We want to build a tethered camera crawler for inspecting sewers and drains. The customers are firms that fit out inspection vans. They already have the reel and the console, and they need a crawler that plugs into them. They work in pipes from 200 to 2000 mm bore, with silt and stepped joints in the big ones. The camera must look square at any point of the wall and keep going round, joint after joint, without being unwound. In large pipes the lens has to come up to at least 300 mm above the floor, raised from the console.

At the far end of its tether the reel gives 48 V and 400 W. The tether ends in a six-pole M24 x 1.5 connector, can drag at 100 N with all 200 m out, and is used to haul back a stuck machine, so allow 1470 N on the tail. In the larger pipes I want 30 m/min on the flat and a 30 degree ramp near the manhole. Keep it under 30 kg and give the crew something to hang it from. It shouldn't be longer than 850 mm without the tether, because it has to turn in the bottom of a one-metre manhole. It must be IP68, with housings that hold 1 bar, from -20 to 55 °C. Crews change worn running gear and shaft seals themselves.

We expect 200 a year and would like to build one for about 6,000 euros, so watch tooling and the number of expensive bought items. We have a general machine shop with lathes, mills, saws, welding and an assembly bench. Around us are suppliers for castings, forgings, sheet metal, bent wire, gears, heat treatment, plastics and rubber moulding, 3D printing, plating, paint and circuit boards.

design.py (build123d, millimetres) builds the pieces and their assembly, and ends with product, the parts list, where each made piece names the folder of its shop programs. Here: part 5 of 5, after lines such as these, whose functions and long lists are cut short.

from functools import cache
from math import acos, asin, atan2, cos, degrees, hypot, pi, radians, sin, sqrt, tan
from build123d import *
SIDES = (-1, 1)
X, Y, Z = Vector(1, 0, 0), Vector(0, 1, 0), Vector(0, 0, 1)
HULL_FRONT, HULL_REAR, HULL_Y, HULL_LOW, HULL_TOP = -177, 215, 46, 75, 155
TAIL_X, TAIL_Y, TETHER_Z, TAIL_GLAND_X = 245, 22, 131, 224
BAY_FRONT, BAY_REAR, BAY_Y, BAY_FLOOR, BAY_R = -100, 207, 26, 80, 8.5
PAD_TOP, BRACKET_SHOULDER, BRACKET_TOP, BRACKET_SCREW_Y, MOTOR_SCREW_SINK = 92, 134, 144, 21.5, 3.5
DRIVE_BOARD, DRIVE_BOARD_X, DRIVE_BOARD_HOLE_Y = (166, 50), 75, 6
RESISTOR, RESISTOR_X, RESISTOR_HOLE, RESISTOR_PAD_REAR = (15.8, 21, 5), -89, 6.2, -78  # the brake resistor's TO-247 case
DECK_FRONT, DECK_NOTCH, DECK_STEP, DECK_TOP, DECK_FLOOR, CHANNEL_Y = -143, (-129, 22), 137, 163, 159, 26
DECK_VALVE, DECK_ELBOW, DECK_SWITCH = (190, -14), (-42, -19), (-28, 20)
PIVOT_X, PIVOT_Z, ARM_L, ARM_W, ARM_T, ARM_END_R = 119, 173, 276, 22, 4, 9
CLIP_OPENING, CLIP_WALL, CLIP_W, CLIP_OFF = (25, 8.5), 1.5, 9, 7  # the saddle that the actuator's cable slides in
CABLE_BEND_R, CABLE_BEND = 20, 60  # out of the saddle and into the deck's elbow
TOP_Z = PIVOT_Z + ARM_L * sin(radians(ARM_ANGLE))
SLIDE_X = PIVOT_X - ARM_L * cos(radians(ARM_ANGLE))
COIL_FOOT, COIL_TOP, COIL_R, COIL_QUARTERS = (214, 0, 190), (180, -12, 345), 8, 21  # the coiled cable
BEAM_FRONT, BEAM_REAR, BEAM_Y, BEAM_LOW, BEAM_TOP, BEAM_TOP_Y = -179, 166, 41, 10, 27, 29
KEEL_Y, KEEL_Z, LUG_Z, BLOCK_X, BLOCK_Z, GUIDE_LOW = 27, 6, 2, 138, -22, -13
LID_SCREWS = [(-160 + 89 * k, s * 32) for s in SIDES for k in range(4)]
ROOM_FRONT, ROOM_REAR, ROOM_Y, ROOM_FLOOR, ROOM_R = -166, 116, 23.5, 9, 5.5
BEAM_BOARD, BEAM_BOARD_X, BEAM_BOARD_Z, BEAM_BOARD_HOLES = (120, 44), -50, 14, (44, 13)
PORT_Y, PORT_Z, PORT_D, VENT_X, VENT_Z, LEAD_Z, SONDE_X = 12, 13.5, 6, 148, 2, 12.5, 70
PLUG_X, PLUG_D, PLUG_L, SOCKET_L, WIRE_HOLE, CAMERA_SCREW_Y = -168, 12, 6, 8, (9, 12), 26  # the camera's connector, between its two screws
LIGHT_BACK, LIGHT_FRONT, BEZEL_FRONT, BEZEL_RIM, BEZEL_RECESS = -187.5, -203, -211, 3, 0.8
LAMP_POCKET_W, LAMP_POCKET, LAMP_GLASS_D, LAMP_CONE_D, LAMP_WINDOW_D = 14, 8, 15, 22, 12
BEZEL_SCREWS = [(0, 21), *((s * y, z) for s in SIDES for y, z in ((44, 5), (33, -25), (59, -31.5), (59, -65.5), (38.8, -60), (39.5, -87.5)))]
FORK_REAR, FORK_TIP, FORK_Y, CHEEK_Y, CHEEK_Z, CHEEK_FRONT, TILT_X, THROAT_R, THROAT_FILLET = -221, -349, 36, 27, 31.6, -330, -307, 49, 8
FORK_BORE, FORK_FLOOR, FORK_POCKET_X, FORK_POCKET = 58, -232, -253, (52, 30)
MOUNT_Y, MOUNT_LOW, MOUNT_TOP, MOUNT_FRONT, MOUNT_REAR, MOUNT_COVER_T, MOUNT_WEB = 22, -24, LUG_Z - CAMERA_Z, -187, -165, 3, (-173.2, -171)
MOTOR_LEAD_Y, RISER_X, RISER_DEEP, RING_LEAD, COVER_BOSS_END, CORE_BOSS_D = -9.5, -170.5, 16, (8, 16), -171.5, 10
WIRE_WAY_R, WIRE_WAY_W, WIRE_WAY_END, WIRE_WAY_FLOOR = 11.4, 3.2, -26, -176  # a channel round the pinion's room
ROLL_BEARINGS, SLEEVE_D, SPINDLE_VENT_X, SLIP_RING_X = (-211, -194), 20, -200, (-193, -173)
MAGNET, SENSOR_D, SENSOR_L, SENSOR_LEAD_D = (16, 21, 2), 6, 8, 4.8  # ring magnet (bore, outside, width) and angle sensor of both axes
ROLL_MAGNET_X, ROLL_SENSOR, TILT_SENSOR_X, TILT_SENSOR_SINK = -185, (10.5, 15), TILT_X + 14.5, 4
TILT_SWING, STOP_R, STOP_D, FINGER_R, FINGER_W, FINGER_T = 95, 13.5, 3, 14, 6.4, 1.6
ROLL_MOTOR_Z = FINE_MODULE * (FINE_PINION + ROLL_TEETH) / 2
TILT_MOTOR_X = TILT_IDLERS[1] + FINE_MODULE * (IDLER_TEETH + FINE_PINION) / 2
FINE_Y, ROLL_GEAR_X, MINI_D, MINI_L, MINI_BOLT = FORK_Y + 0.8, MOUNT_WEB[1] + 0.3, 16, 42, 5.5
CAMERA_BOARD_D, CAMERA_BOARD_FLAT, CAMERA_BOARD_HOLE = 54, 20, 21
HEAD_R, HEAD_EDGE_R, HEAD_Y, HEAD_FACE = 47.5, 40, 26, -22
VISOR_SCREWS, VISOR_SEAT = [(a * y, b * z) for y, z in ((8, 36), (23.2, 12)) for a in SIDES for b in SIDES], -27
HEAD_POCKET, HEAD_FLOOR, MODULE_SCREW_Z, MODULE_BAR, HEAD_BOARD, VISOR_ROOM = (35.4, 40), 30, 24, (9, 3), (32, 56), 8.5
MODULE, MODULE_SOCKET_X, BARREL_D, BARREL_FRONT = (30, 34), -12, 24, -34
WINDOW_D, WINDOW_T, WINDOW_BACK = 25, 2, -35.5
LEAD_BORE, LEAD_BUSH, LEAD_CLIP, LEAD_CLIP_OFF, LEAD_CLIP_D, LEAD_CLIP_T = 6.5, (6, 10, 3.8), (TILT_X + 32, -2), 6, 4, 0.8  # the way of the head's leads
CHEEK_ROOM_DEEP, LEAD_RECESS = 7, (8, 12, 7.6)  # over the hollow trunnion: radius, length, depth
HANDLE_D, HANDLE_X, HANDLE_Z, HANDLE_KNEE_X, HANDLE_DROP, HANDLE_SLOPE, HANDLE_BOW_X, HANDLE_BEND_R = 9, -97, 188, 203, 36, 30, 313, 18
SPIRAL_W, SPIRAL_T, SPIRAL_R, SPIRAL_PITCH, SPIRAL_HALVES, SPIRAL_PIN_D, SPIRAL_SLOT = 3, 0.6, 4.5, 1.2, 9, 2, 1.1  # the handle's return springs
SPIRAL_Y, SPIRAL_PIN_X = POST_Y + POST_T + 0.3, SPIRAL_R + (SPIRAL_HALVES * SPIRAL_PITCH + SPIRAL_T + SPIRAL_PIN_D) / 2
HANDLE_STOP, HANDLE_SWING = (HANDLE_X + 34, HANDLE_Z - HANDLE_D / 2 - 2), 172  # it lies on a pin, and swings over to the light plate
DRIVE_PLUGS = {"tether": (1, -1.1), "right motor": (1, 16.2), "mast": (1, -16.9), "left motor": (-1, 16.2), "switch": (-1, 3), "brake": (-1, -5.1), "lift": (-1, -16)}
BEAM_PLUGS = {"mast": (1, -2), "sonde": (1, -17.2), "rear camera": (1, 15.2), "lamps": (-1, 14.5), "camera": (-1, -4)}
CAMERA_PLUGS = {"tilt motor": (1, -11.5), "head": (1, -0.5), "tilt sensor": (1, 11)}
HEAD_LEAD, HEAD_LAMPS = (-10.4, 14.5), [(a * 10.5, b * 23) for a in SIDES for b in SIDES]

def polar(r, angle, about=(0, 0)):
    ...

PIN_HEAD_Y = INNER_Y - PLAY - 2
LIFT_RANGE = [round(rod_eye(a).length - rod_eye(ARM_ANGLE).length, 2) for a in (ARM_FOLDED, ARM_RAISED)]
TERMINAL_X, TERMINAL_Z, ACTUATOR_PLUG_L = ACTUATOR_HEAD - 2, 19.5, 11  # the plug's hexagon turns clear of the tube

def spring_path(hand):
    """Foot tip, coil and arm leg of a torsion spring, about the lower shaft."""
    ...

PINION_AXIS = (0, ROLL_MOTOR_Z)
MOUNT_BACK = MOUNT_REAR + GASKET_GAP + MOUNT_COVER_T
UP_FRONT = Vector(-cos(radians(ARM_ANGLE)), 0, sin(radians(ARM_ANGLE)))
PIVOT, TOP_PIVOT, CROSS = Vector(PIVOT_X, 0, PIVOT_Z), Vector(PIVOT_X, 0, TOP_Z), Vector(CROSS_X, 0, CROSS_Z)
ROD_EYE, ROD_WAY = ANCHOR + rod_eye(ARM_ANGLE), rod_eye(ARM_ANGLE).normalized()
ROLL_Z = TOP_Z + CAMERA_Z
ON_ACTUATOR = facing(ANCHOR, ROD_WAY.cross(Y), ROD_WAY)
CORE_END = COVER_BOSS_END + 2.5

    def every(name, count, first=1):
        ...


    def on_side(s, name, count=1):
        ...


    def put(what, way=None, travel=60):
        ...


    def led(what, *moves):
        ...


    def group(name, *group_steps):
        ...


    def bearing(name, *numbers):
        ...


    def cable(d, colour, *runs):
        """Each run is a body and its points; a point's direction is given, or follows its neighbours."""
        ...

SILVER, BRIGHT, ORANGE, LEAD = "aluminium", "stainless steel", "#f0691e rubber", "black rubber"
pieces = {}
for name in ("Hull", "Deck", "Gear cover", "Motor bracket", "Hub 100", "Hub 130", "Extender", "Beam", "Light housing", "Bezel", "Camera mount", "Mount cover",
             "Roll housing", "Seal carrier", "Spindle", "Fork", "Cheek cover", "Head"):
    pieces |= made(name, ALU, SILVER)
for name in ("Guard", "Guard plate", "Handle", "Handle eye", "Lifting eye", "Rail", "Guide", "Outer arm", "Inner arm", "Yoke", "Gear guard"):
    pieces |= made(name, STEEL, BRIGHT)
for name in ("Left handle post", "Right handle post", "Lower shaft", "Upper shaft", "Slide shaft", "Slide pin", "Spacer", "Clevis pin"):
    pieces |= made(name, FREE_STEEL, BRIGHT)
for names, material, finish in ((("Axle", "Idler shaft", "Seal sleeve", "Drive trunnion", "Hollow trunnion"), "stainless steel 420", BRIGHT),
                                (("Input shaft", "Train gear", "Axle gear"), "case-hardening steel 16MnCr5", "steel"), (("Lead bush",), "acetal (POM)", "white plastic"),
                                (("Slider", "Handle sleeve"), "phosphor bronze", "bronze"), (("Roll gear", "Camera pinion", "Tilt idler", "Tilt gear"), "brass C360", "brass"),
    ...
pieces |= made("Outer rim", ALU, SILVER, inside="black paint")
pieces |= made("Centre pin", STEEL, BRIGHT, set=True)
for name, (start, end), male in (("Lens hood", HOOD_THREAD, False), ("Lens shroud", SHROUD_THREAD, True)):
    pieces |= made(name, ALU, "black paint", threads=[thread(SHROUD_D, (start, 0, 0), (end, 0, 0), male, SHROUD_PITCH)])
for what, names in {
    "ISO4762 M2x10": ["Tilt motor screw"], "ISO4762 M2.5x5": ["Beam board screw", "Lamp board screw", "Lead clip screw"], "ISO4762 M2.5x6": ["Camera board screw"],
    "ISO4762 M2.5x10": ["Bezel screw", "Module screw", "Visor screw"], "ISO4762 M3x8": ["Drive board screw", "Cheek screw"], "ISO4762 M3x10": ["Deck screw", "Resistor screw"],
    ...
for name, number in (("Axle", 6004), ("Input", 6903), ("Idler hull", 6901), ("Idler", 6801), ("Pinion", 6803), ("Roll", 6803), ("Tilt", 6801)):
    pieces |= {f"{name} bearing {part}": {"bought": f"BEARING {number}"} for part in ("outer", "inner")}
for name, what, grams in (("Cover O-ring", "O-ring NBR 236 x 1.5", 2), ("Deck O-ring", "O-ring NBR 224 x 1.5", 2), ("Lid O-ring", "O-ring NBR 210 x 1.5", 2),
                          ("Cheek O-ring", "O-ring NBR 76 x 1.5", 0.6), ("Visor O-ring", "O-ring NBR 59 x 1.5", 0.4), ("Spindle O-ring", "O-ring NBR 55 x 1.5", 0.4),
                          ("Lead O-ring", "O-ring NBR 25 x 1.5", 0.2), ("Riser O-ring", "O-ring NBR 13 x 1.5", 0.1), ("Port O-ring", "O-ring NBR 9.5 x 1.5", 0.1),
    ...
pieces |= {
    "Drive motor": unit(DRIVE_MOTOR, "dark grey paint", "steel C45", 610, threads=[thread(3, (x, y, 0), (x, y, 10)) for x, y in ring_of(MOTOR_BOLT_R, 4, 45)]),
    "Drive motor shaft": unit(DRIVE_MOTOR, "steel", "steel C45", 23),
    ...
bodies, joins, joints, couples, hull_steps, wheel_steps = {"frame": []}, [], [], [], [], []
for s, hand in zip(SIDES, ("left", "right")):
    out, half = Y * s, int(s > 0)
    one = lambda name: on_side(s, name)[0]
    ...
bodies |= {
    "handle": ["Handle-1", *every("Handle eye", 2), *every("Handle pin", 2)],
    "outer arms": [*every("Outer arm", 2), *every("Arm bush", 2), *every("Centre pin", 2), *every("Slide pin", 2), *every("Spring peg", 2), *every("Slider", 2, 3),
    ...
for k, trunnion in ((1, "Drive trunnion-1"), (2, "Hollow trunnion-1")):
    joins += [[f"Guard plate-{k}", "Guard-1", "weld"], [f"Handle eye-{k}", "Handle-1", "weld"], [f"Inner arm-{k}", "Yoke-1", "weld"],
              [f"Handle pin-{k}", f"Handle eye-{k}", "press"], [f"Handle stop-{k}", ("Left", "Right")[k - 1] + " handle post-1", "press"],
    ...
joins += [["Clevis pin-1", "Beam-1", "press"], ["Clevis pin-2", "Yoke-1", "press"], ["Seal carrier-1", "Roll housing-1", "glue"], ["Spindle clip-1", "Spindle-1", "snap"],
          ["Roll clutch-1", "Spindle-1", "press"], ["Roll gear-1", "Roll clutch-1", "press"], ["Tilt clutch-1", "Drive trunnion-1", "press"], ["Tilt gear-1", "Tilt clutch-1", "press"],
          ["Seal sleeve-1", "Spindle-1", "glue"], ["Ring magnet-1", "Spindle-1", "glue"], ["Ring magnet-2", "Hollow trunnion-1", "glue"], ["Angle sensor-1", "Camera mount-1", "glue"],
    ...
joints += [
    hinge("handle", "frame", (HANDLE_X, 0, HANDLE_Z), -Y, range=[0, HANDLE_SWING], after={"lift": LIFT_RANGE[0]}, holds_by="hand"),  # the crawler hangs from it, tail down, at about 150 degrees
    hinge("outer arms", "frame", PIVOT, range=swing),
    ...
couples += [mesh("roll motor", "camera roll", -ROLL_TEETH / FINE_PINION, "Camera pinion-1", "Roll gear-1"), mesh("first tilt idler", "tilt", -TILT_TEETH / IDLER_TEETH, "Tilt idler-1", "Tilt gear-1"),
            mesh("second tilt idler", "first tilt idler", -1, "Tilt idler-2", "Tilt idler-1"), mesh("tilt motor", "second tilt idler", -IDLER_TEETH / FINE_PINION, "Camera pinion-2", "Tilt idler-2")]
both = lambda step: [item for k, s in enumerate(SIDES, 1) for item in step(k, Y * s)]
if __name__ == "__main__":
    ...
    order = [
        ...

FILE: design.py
        group("beam", put("Beam-1"), put("Cable gland-2", X), group("rear camera", put("Rear camera-1"), put("Port O-ring-1", -X)), put("@rear camera", X), put(every("Port screw", 2), X),
              put("Relief valve-2", -Y), put(["Fill valve-2", "Camera socket-1"], -Z), put(every("Block screw", 2), -X, 20),
              put("Lead O-ring-1", -X), put("Light housing-1", -X),
              put(every("Light housing screw", 2), -X), put("Lamp board-1", -X), put([*every("Lamp board screw", 4), *every("Lamp lens", 6)], -X), put("Bezel gasket-1", -X),
              group("bezel", put("Bezel-1"), put(every("Lamp window", 6), X)), put("@bezel", -X), put(every("Bezel screw", len(BEZEL_SCREWS)), -X),
              put(["Beam board-1", "Sonde-1", "Lid O-ring-1"], Z), put(every("Beam board screw", 4), Z)),
        put("@beam", Z),
        *both(lambda k, out: [put(f"Guide-{k}", out), put([*on_side(out.Y, "Guide screw", 3), f"Shaft screw-{k + 2}", f"Slider washer-{k + 2}"], out), put(f"Slider screw-{k + 2}", out)]),
        put("Lid-1", Z), put(every("Lid screw", len(LID_SCREWS)), Z),
        group("camera", put("Fork-1"), put(["Camera motor-2", "Tilt motor shaft-1"], Y, 100), put([*every("Tilt motor screw", 2), *every("Idler pin", 2)], -Y),
              put([*every("Tilt stop", 2), "Angle sensor-2"], Y),
              *both(lambda k, out: [put(f"Tilt seal-{k}", out), put(bearing("Tilt", k), out)]), put("Head-1", -X, 100),
              group("drive trunnion", put("Drive trunnion-1"), put("Trunnion O-ring-1", Y)), put("@drive trunnion", -Y),
              group("hollow trunnion", put("Hollow trunnion-1"), put("Trunnion O-ring-2", -Y)), put("@hollow trunnion", Y), put(["Lead bush-1", "Ring magnet-2", "Lead clip-1"], Y), put("Lead clip screw-1", Y),
              put(["Module pad-1", *every("Lamp pad", 4)], -X, 90), put("Zoom module-1", -X, 90), put("Head board-1", -X), put([*every("Module screw", 2), *every("Lamp lens", 4, 7), "Visor O-ring-1"], -X),
              group("visor", put("Visor-1"), group("shroud", put("Lens shroud-1"), put("Shroud O-ring-1", -X)), put("@shroud", X),
                    put("Camera window-1", -X), put("Window O-ring-1", -X), put("Lens hood-1", -X)),
              put("@visor", -X), put(every("Visor screw", len(VISOR_SCREWS)), -X), put("Tilt clutch-1", -Y),
              put(["Tilt gear-1", "Camera pinion-2"], -Y), put("Tilt idler-1", -Y), put("Tilt idler-2", -Y),
              *both(lambda k, out: [group(f"cheek {k}", put(f"Cheek cover-{k}"), put(f"Cheek O-ring-{k}", -out)), put(f"@cheek {k}", out), put(on_side(out.Y, "Cheek screw", 6), out)]),
              put("Camera board-1", X), put(every("Camera board screw", 2), X),
              group("roll unit", put("Spindle-1"), put("Spindle O-ring-1", -X), put("Seal sleeve-1", X, 70), put(["Slip ring body-1", "Slip ring core-1"], X),
                    group("roll housing", put("Roll housing-1"), put(bearing("Roll", 1), -X), put("Seal carrier-1", -X), put("Roll seal-1", -X), put(bearing("Roll", 2), X)), put("@roll housing", X, 70),
                    put("Spindle clip-1", X), put(["Ring magnet-1", "Roll gasket-1"], X), put("Roll clutch-1", X),
                    group("mount", put("Camera mount-1"), put("Angle sensor-1", -X), put(["Camera motor-1", "Roll motor shaft-1"], -X), put(every("Roll motor screw", 2), X), put("Camera pinion-1", X),
                          put("Camera plug-1", Z), put("Riser O-ring-1", Z)), put("@mount", X),
                    put("Roll gear-1", X), put("Mount gasket-1", X), put("Gear guard-1", X), put("Mount cover-1", X), put([*every("Mount screw", 4), *every("Mount cover screw", 2)], X)),
              put("@roll unit", X), put(every("Flange screw", 4), X, 70)),
        put("@camera", -Z, 100), put(every("Camera screw", 2), -Z, 100),
        group("actuator", put(["Actuator head-1", "Actuator tube-1", "Actuator rod-1"])), led("@actuator", Z * -100, X * -500),
        put(every("Clevis pin", 2), -Y, 28), put(every("Clevis clip", 2), -Z, 20), led("Actuator plug-1", ROD_WAY * 8, Y * -20, Z * -40, Y * -100),
        *both(lambda k, out: [put(("Left", "Right")[k - 1] + " handle post-1", out), put([*on_side(out.Y, "Post screw", 2), f"Handle stop-{k}"], out)]),
        group("handle", put("Handle-1"), put(every("Handle eye", 2), -X), *both(lambda k, out: [put(f"Handle pin-{k}", -out, 20)])), put("@handle", Z, 40),
        *both(lambda k, out: [led(f"Handle spring-{k}", Z * 40), put(f"Handle sleeve-{k}", out), put(f"Handle screw-{k}", out)]),
        group("guard", put("Guard-1"), put(every("Guard plate", 2), Z)), put("@guard", -X), put(every("Guard screw", 4), -X),
        put("Lifting eye-1", Y), put(every("Lifting eye screw", 2), Y),
        *wheel_steps, put(["Tether plug-1", "Tether guard-1"], X, 40),
    ]

    def plug(board_x, length, z, end, y):
        return board_x + end * length / 2, y, z, X * -end

    def drive_plug(name):
        return plug(DRIVE_BOARD_X, DRIVE_BOARD[0], BRACKET_TOP + 5, *DRIVE_PLUGS[name])

    def beam_plug(name):
        return plug(BEAM_BOARD_X, BEAM_BOARD[0], BEAM_BOARD_Z + 4, *BEAM_PLUGS[name])

    def camera_plug(name):
        return FORK_FLOOR + 4, CAMERA_BOARD_FLAT - 3, CAMERA_PLUGS[name][1], Y

    def raised(body, height, *points):
        return body, *[(x, y, z + height, *way) for x, y, z, *way in points]

    def leaving(point):
        return *point[:3], -point[3]

    def cable_bend(start, way, toward):
        """Its start and end."""
        along, across = polar(1, CABLE_BEND)
        return (*start, way), (*(start + (way * across + toward * (1 - along)) * CABLE_BEND_R), way * along + toward * across)

    def in_wire_way(x, angle):
        """On its way down from the top."""
        return x, *polar(WIRE_WAY_R, angle, PINION_AXIS), Vector(0, *polar(1, angle + (90 if angle > 90 else -90)))

    def quarter_bend(corner, way_in, way_out, r):
        """Its start, middle and end."""
        at, across = Vector(corner), (way_out - way_in).normalized()
        return (*(at - way_in * r), way_in), (*(at + across * (r * (sqrt(2) - 1))), (way_in + way_out).normalized()), (*(at + way_out * r), way_out)

    def head_lead(d, s, *inside):
        """From the camera board through the clip, then round a bend of three diameters into each end of the trunnion; s is its side of the other lead."""
        off, aft, ahead = s * (LEAD_CLIP_D - d) / 2, X.rotate(Axis.Y, 20), Vector(-1, 0, 0.4 * (s > 0)).normalized()
        clip = lambda x: (LEAD_CLIP[0] + x, FORK_Y + LEAD_CLIP_T + LEAD_CLIP_D / 2, LEAD_CLIP[1] - LEAD_CLIP_OFF + off, -X)
        over, beside = FORK_Y + LEAD_RECESS[2] - 1.3, (MODULE[0] + HEAD_POCKET[0]) / 4
        return cable(d, LEAD, raised("fork", ROLL_Z, *quarter_bend((FORK_FLOOR + 4, 23.5, off - 1), Y, -X, 7), *quarter_bend((TILT_MOTOR_X, 23.5, off - 1.5), -X, Y, 7)[1:],
                                     *quarter_bend((TILT_MOTOR_X - 1, FORK_Y + 4, off - 2), Y, -X, 7)[1:], clip(3), clip(-3), *quarter_bend((TILT_X - 1.5, over, off + 0.3), -aft, -Y, 3 * d)),
                     raised("head", ROLL_Z, *quarter_bend((TILT_X + 1.6, beside, off), -Y, ahead, 3 * d), *[(TILT_X + x, *rest) for x, *rest in inside]))

    def coil(k):
        """In quarter turns."""
        run, turn_by = (Vector(COIL_TOP) - Vector(COIL_FOOT)) / COIL_QUARTERS, Vector(cos(k * pi / 2), sin(k * pi / 2), 0) * COIL_R
        return *(Vector(COIL_FOOT) + run * k + turn_by), (run + Z.cross(turn_by) * (pi / 2)).normalized()

    # Rails. 48 V, 8 A at the crawler (2 x 3.4 A of the drives at their limit, 1.2 A of the converter), from the reel over the tether, behind a 10 A fuse;
    #   the stop button on the reel cuts it, and the drive board stops when the RS-485 link falls silent.
    #   When the motors feed back, a comparator switches the brake resistor onto this rail at 53 V, and the controller reads the rail; the tyres skid before they give its 85 W.
    #   12 V, 5 A from the drive board's step-down converter: to the lift (1.6 A at its limit) and, behind a slow 4 A fuse, up the coiled cable (2.5 A).
    #   The slip ring's feed (1.1 A) has a slow 2 A fuse on the beam board. 7.5 V, 1 A for the head's lamps from a converter on the camera board.
    #   3.3 V, 50 mA from a regulator on each board.
    # Brushless drive motors with Hall sensors (2 x 2.1 A, limited to 3.4 A): two three-phase MOSFET bridges with shunts on the drive board; shorted windings brake.
    #   The Hall sensors (4.5 to 18 V) are fed with 12 V; their open collectors are pulled up to 3.3 V.
    # Actuator with its potentiometer (1.3 A): a 12 V bridge on the drive board, over the orange cable on the left arm.
    # Lift switch, inclinometer and the hull's pressure sensor: drive board. Lamps, sonde, rear camera and the pressure sensor of beam and camera: beam board.
    # Roll motor (limited to 0.16 A) and the angle sensor on the spindle: beam board, through the camera's plug.
    # Tilt motor (limited to 0.16 A), the angle sensor on the trunnion, zoom module, head lamps and their thermistor: camera board.
    # Each camera drives a balanced video pair; a signal relay on the beam board puts one of them on the tether, and the reel equalises it.
    lead_out, in_beam = ON_ACTUATOR * Pos(TERMINAL_X + ACTUATOR_PLUG_L, 0, TERMINAL_Z), lambda *points: raised("beam", TOP_Z, *points)
    in_saddle = CROSS + UP_FRONT * (CLIP_W / 2) + UP_FRONT.cross(Y) * CLIP_OFF + Y * (CLIP_WALL + CLIP_OPENING[1] / 2 - PIN_HEAD_Y)
    from_elbow = cable_bend(Vector(DECK_ELBOW[0] + 15, DECK_ELBOW[1], DECK_FLOOR + 5), X, Z)
    from_plug = lambda x, y, z, *points: raised("beam", ROLL_Z, (RISER_X + x, y, MOUNT_TOP - PLUG_L, -Z), (RISER_X + x, y, z, -Z), *points)
    # The actuator's cable runs taut from its plug to the saddle on the centre pin, and slides through that as the lift folds.
    cables = [
        cable(16, "#8a7670 rubber", ("frame", (TAIL_X + 33, 0, TETHER_Z, X), (TAIL_X + 140, 0, TETHER_Z, X), (444, 0, 147), (485, 0, 180), (503, 0, 207))),
        cable(5, LEAD, ("frame", (TAIL_X - 10, 0, TETHER_Z + 3, -X), (BAY_REAR, 0, TETHER_Z + 7.5), (184, -1, 146), drive_plug("tether"))),
        cable(4, LEAD, ("frame", (190, 15, 132), (175, 16, 145), drive_plug("right motor"))),
        cable(4, LEAD, ("frame", (-67, 7, 133), (-45, 13, 142), drive_plug("left motor"))),
        cable(3.5, LEAD, ("frame", *quarter_bend((TAIL_GLAND_X + 1, -1, TETHER_Z + 4), -Z, Vector(-1, -0.4, 0).normalized(), 11), (BAY_REAR - 3, -6, TETHER_Z + 6), (180, -14, 145), drive_plug("mast"))),
        cable(2.5, LEAD, ("frame", (*DECK_ELBOW, HULL_TOP - 2, -Z), (DECK_ELBOW[0] + 8, -17, 146, X), drive_plug("lift"))),
        cable(2.5, LEAD, ("frame", (RESISTOR_X + 5, RESISTOR_HOLE - RESISTOR[1] - 3, PAD_TOP + 3, Z), (RESISTOR_X + 6, -15, 130), (-60, -7, 145), drive_plug("brake"))),
        cable(1.5, LEAD, ("frame", (*DECK_SWITCH, HULL_TOP - 4, -Z), (-27, 8, 146, -Y), drive_plug("switch"))),
        cable(6.5, ORANGE, ("frame", (TAIL_GLAND_X, 0, HULL_TOP + 5, Z), (TAIL_GLAND_X, 0, HULL_TOP + 15, Z), *map(coil, range(COIL_QUARTERS + 1))),
              in_beam((BEAM_REAR + 33, -PORT_Y, PORT_Z - 20, Z), (BEAM_REAR + 13, -PORT_Y, PORT_Z, -X), (BEAM_REAR + 5, -PORT_Y, PORT_Z, -X))),
        cable(5, ORANGE, ("actuator", (*lead_out.position, ROD_WAY), (*(lead_out * Pos(34, -21, -28)).position, (ROD_WAY - Z * 2).normalized())),
              ("outer arms", *cable_bend(in_saddle, -UP_FRONT, UP_FRONT.cross(Y))), ("frame", *map(leaving, reversed(from_elbow)))),
        cable(4, LEAD, in_beam((BEAM_REAR - 7, -PORT_Y, PORT_Z, -X), (ROOM_REAR, -PORT_Y, PORT_Z, -X), (SONDE_X - 30, -PORT_Y, PORT_Z, -X), beam_plug("mast"))),
        cable(3, LEAD, in_beam((BEAM_REAR - 7, PORT_Y, PORT_Z, -X), (ROOM_REAR, PORT_Y, PORT_Z, -X), beam_plug("rear camera"))),
        cable(2, LEAD, in_beam((SONDE_X - 30, 0, 19, -X), beam_plug("sonde"))),
        cable(2, LEAD, in_beam(leaving(beam_plug("lamps")), (ROOM_FRONT + 2, 0, LEAD_Z + 1.5, -X), (BEAM_FRONT, 0, LEAD_Z + 1, -X), (LIGHT_FRONT + LAMP_POCKET, 0, LEAD_Z, -X))),
        cable(3, LEAD, in_beam(leaving(beam_plug("camera")), (ROOM_FRONT + 8, -1, LEAD_Z - 0.5, -X), (PLUG_X + 1, -1, LUG_Z + SOCKET_L + 0.5))),
        cable(1.2, LEAD, from_plug(-2, 0.3, 38.5, in_wire_way(RISER_X - 1, 112), in_wire_way(RISER_X - 1.5, 140), in_wire_way(MOUNT_WEB[0] - 0.3, 165)[:3],
                                   (WIRE_WAY_FLOOR - 3, MOTOR_LEAD_Y - 0.3, ROLL_MOTOR_Z, -X), (MOUNT_WEB[0] - MINI_L + 6, MOTOR_LEAD_Y, ROLL_MOTOR_Z, -X), (MOUNT_WEB[0] - MINI_L + 2, -MINI_D / 2, ROLL_MOTOR_Z))),
        cable(1.8, LEAD, from_plug(1, -1.6, 39.5, in_wire_way(RISER_X + 1.5, 70), in_wire_way(MOUNT_REAR - 1.5, 35)[:3], in_wire_way(MOUNT_BACK - 2.2, 0)[:3], (MOUNT_BACK - 2, *RING_LEAD),
                                   *quarter_bend((MOUNT_BACK - 2, 0, 0), -Vector(0, *RING_LEAD).normalized(), -X, MOUNT_BACK - 2 - CORE_END))),
        cable(1.2, LEAD, from_plug(-0.7, -0.3, 38.5, *[in_wire_way(RISER_X - 1, angle) for angle in (68, 35, 10)],
                                   *quarter_bend((RISER_X - 1, *ROLL_SENSOR), -Z, -X, RISER_X - 1 - ROLL_MAGNET_X - SENSOR_L))),
        cable(2.5, LEAD, raised("fork", ROLL_Z, (SLIP_RING_X[0], 0, 0, -X), (FORK_FLOOR + 8, 0, 0, -X))),
        cable(1.2, LEAD, raised("fork", ROLL_Z, camera_plug("tilt motor"), (FORK_FLOOR - 2, 23, -9, -X), (TILT_MOTOR_X, 21, -5), (TILT_MOTOR_X, MINI_L - FORK_POCKET[0] / 2, -3, -Y))),
        cable(1.2, LEAD, raised("fork", ROLL_Z, camera_plug("tilt sensor"), (FORK_FLOOR - 2, 22, 9, -X), (TILT_MOTOR_X, 28, 3, Y), (TILT_MOTOR_X, FORK_Y - 1, 3, Y), (TILT_MOTOR_X - 6, FORK_Y + 4, 4, -X),
                                (LEAD_CLIP[0], FORK_Y + 3, 4, -X), (TILT_SENSOR_X + SENSOR_D / 2, FORK_Y + 2.5, 0, -X))),
        head_lead(2.2, -1, (MODULE_SOCKET_X, MODULE[0] / 2 + 1.2, -1.5, -X)),
        head_lead(1.7, 1, (-12, MODULE[0] / 2 + 1.4, 8), (HEAD_FACE + 4, MODULE[0] / 2 + 1.2, HEAD_LEAD[1] - 2), (HEAD_FACE, MODULE[0] / 2, HEAD_LEAD[1])),
    ]

    product = {
        "name": "pipe inspection crawler robot with lifting camera",
        "yearly": 200,
        "pieces": pieces,
        "bodies": bodies,
        "joins": joins,
        "joints": joints,
        "stops": [{"joint": "handle", "at": 0, "between": ["Handle-1", "Handle stop-1"]}, {"joint": "handle", "at": HANDLE_SWING, "between": ["Handle-1", "Light housing-1"]},
                  {"joint": "lift", "at": LIFT_RANGE[0], "between": ["Guide-1", "Rail-1"]},
                  *[{"joint": "tilt", "at": s * TILT_SWING, "between": ["Hollow trunnion-1", f"Tilt stop-{k}"]} for k, s in enumerate(SIDES, 1)]],
        "loops": [{"between": ["frame", "inner arms"], "type": "slot", "at": [SLIDE_X, 0, PIVOT_Z], "axis": list(Y), "along": list(X)},
                  {"between": ["beam", "outer arms"], "type": "slot", "at": [SLIDE_X, 0, TOP_Z], "axis": list(Y), "along": list(X)},
                  {"between": ["actuator rod", "inner arms"], "at": list(ROD_EYE), "axis": list(Y)}],
        "couples": couples,
        "rolls": {"along": [-1, 0, 0], "wheels": [[f"{hand} {role} axle", f"Pneumatic tyre-{k}"] for k, (hand, role) in enumerate([(h, r) for h in ("left", "right") for r in ("front", "rear")], 1)]},
        "springs": [*[{"copy": f"{hand} spring-1", "from": ["frame", list(PIVOT + spring_path(s)[0])], "to": ["outer arms", list(PIVOT + spring_path(s)[2])]} for s, hand in zip(SIDES, ("Left", "Right"))],
                    *[{"copy": f"Handle spring-{k}", "from": ["frame", [HANDLE_X - 3, y, HANDLE_Z]], "to": ["handle", [HANDLE_X + SPIRAL_PIN_X, y, HANDLE_Z + (SPIRAL_PIN_D + SPIRAL_T) / 2]]}
                      for k, y in enumerate([s * (SPIRAL_Y + SPIRAL_W / 2) for s in SIDES], 1)]],
        "drives": [*[{"joint": f"{hand} rear axle", "by": [f"Drive motor-{k}", f"Drive motor shaft-{k}"], "rated": 11, "peak": 18, "speed": 286} for k, hand in ((1, "left"), (2, "right"))],
                   {"joint": "lift", "by": ["Actuator tube-1", "Actuator rod-1"], "rated": 1000, "peak": 1300, "speed": 3},
                   {"joint": "camera roll", "by": ["Camera motor-1", "Roll motor shaft-1"], "rated": 0.6, "peak": 0.9, "speed": 35},
                   {"joint": "tilt", "by": ["Camera motor-2", "Tilt motor shaft-1"], "rated": 0.45, "peak": 0.7, "speed": 40}],
        "tools": [{"on": "Camera window-1", "at": [TILT_X + WINDOW_BACK - WINDOW_T, 0, ROLL_Z], "payload_kg": 0}],  # the lift carries nothing but its camera and lamps
        "cables": cables,
        "order": order,
        "show": [{"move": {"lift": LIFT_RANGE[0]}, "seconds": 1.2}, {"light": True, "seconds": 0.3}, {"move": {"roll": 300}, "seconds": 1.3}, {"move": {"lift": 0}, "seconds": 1.2},
                 {"move": {"tilt": 80}, "seconds": 0.8}, {"move": {"camera roll": 360}, "seconds": 1.6}, {"move": {"tilt": -60}, "seconds": 0.8}],
        "spec": {"grams": 22800, "volts": 48, "watts": 400, "ip": 68, "use": "sewer, outdoor, wet", "celsius": [-20, 55],
                 "loads": [{"on": "Tether socket-1", "newtons": 1470, "way": [1, 0, 0]}, *[{"in": room, "bar": 1} for room in ("Hull-1", "Beam-1", "Head-1")]]},
    }
